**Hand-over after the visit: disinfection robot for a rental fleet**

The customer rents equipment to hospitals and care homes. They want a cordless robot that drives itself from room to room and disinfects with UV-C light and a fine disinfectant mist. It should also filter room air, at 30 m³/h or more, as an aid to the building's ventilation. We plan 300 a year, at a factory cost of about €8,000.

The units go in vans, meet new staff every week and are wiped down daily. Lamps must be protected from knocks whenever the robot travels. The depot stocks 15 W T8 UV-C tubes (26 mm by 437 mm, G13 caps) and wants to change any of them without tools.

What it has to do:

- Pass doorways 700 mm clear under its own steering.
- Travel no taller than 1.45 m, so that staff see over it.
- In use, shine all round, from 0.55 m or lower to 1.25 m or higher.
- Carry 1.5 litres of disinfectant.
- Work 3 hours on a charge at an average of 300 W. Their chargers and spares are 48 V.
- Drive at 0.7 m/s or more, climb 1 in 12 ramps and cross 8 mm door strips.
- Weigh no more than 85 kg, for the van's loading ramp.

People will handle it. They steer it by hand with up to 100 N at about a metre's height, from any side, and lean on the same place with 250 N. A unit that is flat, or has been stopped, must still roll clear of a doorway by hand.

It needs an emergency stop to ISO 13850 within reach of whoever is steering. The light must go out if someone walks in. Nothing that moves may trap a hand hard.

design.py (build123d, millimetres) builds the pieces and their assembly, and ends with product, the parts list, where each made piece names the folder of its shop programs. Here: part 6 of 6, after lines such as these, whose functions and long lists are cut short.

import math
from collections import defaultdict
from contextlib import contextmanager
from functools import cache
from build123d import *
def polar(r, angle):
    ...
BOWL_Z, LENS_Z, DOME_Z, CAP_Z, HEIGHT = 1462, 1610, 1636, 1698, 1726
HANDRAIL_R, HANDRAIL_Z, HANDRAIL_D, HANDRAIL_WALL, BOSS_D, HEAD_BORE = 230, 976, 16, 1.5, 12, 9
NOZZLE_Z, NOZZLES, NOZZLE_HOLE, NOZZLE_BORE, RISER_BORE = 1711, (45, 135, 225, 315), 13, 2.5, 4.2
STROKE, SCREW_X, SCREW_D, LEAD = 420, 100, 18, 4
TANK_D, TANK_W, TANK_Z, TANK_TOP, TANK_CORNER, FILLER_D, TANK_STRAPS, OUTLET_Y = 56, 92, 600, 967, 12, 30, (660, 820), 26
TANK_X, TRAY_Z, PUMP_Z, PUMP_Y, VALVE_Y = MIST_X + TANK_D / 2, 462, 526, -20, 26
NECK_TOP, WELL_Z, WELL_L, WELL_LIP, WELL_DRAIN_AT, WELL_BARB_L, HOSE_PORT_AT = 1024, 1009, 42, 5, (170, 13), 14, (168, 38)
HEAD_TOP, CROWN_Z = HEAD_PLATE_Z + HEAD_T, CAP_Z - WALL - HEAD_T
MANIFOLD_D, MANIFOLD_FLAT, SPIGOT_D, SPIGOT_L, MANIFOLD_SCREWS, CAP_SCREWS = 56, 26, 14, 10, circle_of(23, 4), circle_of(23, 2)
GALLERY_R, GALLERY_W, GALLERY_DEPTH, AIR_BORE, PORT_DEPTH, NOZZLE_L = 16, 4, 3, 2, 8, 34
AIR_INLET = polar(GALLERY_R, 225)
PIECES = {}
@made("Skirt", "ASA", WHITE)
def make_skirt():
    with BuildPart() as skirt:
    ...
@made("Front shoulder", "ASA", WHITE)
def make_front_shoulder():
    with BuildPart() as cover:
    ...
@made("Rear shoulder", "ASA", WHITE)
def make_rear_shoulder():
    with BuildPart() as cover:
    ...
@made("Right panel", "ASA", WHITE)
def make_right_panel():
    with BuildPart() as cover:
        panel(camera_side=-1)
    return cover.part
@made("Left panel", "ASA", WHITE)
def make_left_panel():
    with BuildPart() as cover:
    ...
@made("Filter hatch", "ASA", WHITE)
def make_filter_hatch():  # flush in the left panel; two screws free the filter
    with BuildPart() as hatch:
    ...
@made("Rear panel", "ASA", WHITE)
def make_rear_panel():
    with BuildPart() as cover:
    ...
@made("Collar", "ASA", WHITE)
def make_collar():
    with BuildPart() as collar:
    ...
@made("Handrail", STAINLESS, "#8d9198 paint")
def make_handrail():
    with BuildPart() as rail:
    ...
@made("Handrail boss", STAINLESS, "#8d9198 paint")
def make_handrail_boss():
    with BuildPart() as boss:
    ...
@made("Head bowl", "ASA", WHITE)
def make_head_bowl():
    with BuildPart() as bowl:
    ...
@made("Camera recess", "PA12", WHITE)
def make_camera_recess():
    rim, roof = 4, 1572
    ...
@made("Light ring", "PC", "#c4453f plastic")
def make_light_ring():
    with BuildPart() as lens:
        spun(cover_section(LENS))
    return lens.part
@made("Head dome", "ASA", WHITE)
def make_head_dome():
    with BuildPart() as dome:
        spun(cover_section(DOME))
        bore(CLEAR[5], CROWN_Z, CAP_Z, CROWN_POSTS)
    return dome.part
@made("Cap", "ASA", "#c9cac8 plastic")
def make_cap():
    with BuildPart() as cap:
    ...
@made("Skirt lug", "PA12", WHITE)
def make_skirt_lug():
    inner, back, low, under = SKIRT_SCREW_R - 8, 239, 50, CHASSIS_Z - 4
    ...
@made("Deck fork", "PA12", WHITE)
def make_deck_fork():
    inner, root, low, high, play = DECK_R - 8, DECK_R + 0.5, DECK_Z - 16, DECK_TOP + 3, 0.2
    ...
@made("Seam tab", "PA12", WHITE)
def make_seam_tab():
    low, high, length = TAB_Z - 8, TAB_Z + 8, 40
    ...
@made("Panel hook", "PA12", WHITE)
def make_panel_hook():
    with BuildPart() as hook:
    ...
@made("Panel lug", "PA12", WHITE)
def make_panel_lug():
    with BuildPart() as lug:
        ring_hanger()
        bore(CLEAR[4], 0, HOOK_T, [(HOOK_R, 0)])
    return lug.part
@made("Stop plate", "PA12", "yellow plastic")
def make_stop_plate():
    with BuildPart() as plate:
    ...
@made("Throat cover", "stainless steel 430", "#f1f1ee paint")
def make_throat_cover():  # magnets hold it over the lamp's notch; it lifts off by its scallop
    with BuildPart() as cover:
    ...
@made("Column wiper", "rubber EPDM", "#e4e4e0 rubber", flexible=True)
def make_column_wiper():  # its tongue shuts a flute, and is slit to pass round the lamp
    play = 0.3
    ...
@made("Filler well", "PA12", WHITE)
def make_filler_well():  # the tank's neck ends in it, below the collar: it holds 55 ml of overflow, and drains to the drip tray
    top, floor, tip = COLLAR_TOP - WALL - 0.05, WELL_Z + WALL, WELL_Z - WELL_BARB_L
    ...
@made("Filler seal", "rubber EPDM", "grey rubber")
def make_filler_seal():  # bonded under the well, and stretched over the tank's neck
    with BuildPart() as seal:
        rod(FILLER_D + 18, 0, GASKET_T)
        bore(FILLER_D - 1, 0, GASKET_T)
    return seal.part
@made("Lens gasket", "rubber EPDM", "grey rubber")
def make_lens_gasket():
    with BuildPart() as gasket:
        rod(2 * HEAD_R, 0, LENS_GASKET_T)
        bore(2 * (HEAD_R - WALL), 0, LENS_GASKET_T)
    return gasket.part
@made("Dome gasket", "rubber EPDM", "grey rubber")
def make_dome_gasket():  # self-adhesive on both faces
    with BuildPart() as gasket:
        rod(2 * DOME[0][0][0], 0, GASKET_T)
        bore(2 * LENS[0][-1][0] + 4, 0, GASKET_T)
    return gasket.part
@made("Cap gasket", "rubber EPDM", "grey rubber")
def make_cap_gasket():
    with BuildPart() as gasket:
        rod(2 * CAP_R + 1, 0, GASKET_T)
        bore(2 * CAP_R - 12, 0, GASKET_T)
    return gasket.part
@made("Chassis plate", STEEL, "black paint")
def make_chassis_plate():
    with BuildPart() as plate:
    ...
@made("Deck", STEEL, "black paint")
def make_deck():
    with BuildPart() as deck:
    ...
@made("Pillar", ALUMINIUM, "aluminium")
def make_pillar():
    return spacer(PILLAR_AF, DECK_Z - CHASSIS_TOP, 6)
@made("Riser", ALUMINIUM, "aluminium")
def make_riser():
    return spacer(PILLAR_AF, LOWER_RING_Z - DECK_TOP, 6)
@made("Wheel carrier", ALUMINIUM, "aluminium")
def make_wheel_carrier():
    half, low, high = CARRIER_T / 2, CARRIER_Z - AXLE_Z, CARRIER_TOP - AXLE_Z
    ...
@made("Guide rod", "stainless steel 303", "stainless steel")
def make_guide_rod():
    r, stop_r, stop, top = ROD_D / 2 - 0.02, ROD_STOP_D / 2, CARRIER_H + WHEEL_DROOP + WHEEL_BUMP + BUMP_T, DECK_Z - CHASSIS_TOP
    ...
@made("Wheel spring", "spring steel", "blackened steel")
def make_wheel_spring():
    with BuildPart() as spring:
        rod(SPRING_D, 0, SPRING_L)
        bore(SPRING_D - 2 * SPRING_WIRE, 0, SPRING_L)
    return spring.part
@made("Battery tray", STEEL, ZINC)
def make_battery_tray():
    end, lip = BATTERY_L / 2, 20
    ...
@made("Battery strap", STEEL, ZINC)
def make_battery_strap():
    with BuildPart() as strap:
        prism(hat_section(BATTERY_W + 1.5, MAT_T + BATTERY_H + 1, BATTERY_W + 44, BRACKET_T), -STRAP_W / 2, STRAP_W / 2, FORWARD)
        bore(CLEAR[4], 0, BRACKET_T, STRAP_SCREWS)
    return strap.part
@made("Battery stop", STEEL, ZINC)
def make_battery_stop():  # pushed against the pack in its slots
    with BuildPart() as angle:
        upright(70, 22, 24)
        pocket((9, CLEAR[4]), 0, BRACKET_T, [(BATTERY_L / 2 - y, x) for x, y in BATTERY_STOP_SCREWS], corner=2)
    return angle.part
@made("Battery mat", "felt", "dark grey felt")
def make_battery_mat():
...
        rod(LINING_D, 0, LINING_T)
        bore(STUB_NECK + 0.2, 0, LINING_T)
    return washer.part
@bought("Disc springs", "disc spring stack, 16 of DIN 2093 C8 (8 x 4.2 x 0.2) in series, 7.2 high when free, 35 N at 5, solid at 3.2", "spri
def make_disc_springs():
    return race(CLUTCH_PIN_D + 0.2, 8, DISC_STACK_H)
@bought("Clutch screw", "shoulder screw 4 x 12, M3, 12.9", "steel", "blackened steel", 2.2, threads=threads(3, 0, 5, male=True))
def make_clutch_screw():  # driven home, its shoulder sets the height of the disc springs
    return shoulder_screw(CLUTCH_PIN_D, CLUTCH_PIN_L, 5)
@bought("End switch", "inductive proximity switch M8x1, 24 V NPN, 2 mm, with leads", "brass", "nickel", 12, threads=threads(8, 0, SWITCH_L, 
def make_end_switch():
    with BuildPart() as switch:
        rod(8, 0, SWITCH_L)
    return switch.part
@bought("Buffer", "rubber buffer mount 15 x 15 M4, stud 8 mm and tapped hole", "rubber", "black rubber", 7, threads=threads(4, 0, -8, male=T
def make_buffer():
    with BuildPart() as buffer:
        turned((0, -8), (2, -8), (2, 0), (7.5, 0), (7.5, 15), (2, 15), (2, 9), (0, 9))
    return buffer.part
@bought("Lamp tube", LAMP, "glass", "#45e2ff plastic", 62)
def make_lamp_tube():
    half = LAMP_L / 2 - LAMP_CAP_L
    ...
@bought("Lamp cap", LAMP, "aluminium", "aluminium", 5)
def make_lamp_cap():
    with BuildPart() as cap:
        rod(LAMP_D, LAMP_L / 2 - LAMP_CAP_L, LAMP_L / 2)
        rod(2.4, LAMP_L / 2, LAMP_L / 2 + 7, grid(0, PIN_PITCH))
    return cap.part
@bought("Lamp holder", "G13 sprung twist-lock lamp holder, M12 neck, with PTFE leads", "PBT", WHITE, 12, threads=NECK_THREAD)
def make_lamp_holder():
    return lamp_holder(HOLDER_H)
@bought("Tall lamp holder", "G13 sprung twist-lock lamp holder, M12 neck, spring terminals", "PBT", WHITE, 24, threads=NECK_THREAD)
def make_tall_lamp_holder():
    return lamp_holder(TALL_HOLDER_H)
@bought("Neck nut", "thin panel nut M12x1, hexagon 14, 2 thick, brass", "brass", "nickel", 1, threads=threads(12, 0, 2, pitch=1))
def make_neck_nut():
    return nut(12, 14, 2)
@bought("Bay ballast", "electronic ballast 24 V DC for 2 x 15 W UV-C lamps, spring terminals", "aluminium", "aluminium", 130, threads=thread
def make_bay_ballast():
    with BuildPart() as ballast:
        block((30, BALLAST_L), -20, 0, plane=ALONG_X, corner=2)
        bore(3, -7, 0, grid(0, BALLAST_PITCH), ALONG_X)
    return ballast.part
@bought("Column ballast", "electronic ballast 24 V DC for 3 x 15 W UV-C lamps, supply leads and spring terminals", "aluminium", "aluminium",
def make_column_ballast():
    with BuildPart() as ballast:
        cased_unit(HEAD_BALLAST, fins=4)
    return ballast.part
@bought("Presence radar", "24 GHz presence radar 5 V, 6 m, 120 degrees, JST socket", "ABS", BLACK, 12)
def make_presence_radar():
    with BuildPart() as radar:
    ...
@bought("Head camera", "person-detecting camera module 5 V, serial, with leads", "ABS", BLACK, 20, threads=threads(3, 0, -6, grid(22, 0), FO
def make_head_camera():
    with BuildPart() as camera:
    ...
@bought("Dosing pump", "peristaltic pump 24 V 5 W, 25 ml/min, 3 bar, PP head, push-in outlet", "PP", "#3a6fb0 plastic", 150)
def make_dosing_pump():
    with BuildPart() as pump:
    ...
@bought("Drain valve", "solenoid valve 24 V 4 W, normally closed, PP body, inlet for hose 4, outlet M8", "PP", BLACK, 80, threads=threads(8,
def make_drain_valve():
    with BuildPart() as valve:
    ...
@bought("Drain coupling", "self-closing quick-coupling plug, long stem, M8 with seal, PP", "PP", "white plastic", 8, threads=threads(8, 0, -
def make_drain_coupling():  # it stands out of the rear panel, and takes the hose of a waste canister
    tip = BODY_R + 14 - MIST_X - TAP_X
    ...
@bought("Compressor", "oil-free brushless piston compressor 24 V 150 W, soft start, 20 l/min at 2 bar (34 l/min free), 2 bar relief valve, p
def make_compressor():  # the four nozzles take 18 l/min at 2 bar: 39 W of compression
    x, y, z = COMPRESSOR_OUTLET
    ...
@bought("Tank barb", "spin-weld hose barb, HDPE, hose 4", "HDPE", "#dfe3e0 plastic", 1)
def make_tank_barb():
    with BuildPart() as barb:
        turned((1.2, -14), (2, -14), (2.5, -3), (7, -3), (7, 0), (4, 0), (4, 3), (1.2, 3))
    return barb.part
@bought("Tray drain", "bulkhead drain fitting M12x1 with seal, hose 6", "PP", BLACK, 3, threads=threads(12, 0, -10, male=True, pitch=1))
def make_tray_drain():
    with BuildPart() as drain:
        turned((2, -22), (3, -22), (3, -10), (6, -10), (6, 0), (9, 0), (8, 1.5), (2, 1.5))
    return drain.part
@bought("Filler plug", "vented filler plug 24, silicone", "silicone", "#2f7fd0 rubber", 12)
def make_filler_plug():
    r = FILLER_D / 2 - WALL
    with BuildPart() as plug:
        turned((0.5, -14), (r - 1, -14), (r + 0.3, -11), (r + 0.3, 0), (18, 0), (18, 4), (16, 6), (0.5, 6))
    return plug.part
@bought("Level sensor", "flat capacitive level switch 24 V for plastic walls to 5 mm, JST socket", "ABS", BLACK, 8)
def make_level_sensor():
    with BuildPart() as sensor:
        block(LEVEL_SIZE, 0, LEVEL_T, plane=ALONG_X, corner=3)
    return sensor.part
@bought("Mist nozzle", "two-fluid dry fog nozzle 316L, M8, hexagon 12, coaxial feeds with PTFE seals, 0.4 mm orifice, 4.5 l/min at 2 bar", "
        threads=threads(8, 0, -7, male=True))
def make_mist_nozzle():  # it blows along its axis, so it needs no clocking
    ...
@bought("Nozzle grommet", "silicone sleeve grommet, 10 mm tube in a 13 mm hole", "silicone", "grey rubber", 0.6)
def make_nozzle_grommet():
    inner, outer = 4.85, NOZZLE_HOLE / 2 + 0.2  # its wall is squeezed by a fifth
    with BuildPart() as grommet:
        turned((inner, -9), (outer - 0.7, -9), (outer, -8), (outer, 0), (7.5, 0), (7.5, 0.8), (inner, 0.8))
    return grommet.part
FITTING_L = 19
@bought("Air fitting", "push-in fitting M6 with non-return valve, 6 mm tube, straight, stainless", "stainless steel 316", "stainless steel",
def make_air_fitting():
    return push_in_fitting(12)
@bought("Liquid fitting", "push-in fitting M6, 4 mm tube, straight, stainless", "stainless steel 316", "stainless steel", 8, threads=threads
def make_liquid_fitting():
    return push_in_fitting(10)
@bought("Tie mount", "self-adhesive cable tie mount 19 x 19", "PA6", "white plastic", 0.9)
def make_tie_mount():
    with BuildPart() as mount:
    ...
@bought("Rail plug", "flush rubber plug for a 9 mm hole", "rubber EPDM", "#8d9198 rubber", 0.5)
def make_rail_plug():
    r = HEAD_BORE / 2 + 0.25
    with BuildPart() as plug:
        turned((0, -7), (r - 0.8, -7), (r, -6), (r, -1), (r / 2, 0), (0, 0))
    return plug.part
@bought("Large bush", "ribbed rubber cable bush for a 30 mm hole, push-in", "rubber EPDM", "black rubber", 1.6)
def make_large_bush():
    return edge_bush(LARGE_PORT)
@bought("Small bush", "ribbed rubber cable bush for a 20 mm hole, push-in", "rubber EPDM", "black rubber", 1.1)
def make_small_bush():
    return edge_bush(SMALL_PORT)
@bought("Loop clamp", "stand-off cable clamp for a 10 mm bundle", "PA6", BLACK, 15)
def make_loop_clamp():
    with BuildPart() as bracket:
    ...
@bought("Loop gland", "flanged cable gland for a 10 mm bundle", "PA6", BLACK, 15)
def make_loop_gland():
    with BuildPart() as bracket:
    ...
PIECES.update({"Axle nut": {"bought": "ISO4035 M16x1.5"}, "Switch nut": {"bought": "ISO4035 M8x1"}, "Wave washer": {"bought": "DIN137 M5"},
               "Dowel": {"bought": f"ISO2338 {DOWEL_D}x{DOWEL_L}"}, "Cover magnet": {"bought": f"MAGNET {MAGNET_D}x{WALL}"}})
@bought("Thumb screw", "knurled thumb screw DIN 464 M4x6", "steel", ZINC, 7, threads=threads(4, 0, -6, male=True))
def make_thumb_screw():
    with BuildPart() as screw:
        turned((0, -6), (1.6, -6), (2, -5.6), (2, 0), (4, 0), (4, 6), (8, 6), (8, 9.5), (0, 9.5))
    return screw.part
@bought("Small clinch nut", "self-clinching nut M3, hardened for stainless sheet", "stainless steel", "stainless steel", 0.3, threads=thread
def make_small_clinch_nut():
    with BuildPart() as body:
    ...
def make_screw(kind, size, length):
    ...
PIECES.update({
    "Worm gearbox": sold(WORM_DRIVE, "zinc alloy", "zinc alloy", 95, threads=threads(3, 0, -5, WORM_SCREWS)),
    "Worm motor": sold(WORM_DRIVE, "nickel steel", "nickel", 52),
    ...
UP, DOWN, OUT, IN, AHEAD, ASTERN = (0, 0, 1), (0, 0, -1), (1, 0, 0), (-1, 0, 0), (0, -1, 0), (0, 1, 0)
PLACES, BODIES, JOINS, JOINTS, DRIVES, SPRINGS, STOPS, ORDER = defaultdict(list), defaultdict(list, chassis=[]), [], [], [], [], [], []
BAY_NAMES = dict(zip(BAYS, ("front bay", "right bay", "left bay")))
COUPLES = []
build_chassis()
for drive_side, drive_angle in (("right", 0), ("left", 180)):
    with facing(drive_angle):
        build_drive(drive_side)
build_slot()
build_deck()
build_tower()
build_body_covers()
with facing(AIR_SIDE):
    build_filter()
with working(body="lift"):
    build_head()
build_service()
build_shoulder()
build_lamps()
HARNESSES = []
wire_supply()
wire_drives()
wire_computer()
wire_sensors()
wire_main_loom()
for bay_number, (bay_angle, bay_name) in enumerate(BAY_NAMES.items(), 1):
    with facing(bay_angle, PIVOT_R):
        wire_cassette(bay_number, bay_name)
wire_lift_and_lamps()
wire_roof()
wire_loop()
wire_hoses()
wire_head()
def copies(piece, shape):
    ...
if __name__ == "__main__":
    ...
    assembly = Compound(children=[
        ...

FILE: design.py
        *copies("Button screw M5x12", make_screw("Button", 5, 12)),  # Button screw M5x12
        *copies("Button screw M5x16", make_screw("Button", 5, 16)),  # Button screw M5x16
        *copies("Button screw M6x10", make_screw("Button", 6, 10)),  # Button screw M6x10
        *copies("Button screw M6x12", make_screw("Button", 6, 12)),  # Button screw M6x12
        *copies("Button screw M6x16", make_screw("Button", 6, 16)),  # Button screw M6x16
        *copies("Button screw M6x20", make_screw("Button", 6, 20)),  # Button screw M6x20
        *copies("Cap screw M4x16", make_screw("Cap", 4, 16)),  # Cap screw M4x16
        *copies("Cap screw M4x30", make_screw("Cap", 4, 30)),  # Cap screw M4x30
        *copies("Cap screw M4x35", make_screw("Cap", 4, 35)),  # Cap screw M4x35
        *copies("Cap screw M4x8", make_screw("Cap", 4, 8)),  # Cap screw M4x8
        *copies("Cap screw M5x16", make_screw("Cap", 5, 16)),  # Cap screw M5x16
        *copies("Cap screw M5x20", make_screw("Cap", 5, 20)),  # Cap screw M5x20
        *copies("Cap screw M5x35", make_screw("Cap", 5, 35)),  # Cap screw M5x35
        *copies("Cap screw M5x8", make_screw("Cap", 5, 8)),  # Cap screw M5x8
        *copies("Cap screw M6x20", make_screw("Cap", 6, 20)),  # Cap screw M6x20
        *copies("Cap screw M6x25", make_screw("Cap", 6, 25)),  # Cap screw M6x25
        *copies("Cap screw M6x70", make_screw("Cap", 6, 70)),  # Cap screw M6x70
        *copies("Set screw M4x4", make_screw("Set", 4, 4)),  # Set screw M4x4
        *copies("Set screw M4x8", make_screw("Set", 4, 8)),  # Set screw M4x8
        *copies("Set screw M8x12", make_screw("Set", 8, 12)),  # Set screw M8x12
        *copies("Sunk screw M4x12", make_screw("Sunk", 4, 12)),  # Sunk screw M4x12
        *copies("Sunk screw M4x20", make_screw("Sunk", 4, 20)),  # Sunk screw M4x20
        *copies("Sunk screw M6x20", make_screw("Sunk", 6, 20)),  # Sunk screw M6x20
    ])

    product = {
        "name": "UV disinfection mobile robot",
        "yearly": 300,
        "pieces": PIECES,
        "bodies": BODIES,
        "joins": JOINS,
        "joints": JOINTS,
        "stops": STOPS,
        "couples": COUPLES,
        "springs": SPRINGS,
        "drives": DRIVES,
        "rolls": {"along": list(AHEAD), "wheels": [["right wheel", "Tyre-1"], ["left wheel", "Tyre-2"], *[[f"castor wheel {k}", f"Castor wheel-{k}"] for k in range(1, 5)]]},
        "tools": [{"on": "Tank-1", "at": [0, TANK_X, (TANK_Z + TANK_TOP) / 2], "payload_kg": 1.5}, {"on": "Cap-1", "at": [0, 0, HEIGHT], "payload_kg": 0}],
        "carries": [{"on": ["Tank-1"], "newtons": 15}],
        "harnesses": HARNESSES,
        "order": ORDER,
        "show": [{"move": {"lift": -STROKE, **{name: 180 for name in BAY_NAMES.values()}}, "seconds": 1.5},
                 {"move": {"roll": 600}, "seconds": 1.5},
                 {"move": {"lift": 0, **{name: 0 for name in BAY_NAMES.values()}}, "seconds": 2},
                 {"light": True, "seconds": 1.5}],
        "spec": {"size": [500, 505, HEIGHT], "grams": 70000, "volts": 48, "watts": 300, "run_hours": 3,
                 "flows": [{"of": "air", "bar": 2, "bore": 0.4, "in": [*AIR_INLET, CROWN_Z - FITTING_L + 2], "out": [*polar(MANIFOLD_FLAT + NOZZLE_L - 3, NOZZLES[0]), NOZZLE_Z]},
                           {"of": "water", "bar": 0, "bore": 2, "in": [0, TANK_X, NECK_TOP - 20], "out": [OUTLET_Y, TANK_X, TANK_Z - 12]}],
                 "loads": [{"on": "Handrail-1", "newtons": 100, "way": list(AHEAD), "at": [0, HANDRAIL_R, HANDRAIL_Z]},
                           {"on": "Handrail-1", "newtons": 250, "way": list(DOWN), "at": [0, HANDRAIL_R, HANDRAIL_Z]}]},
    }
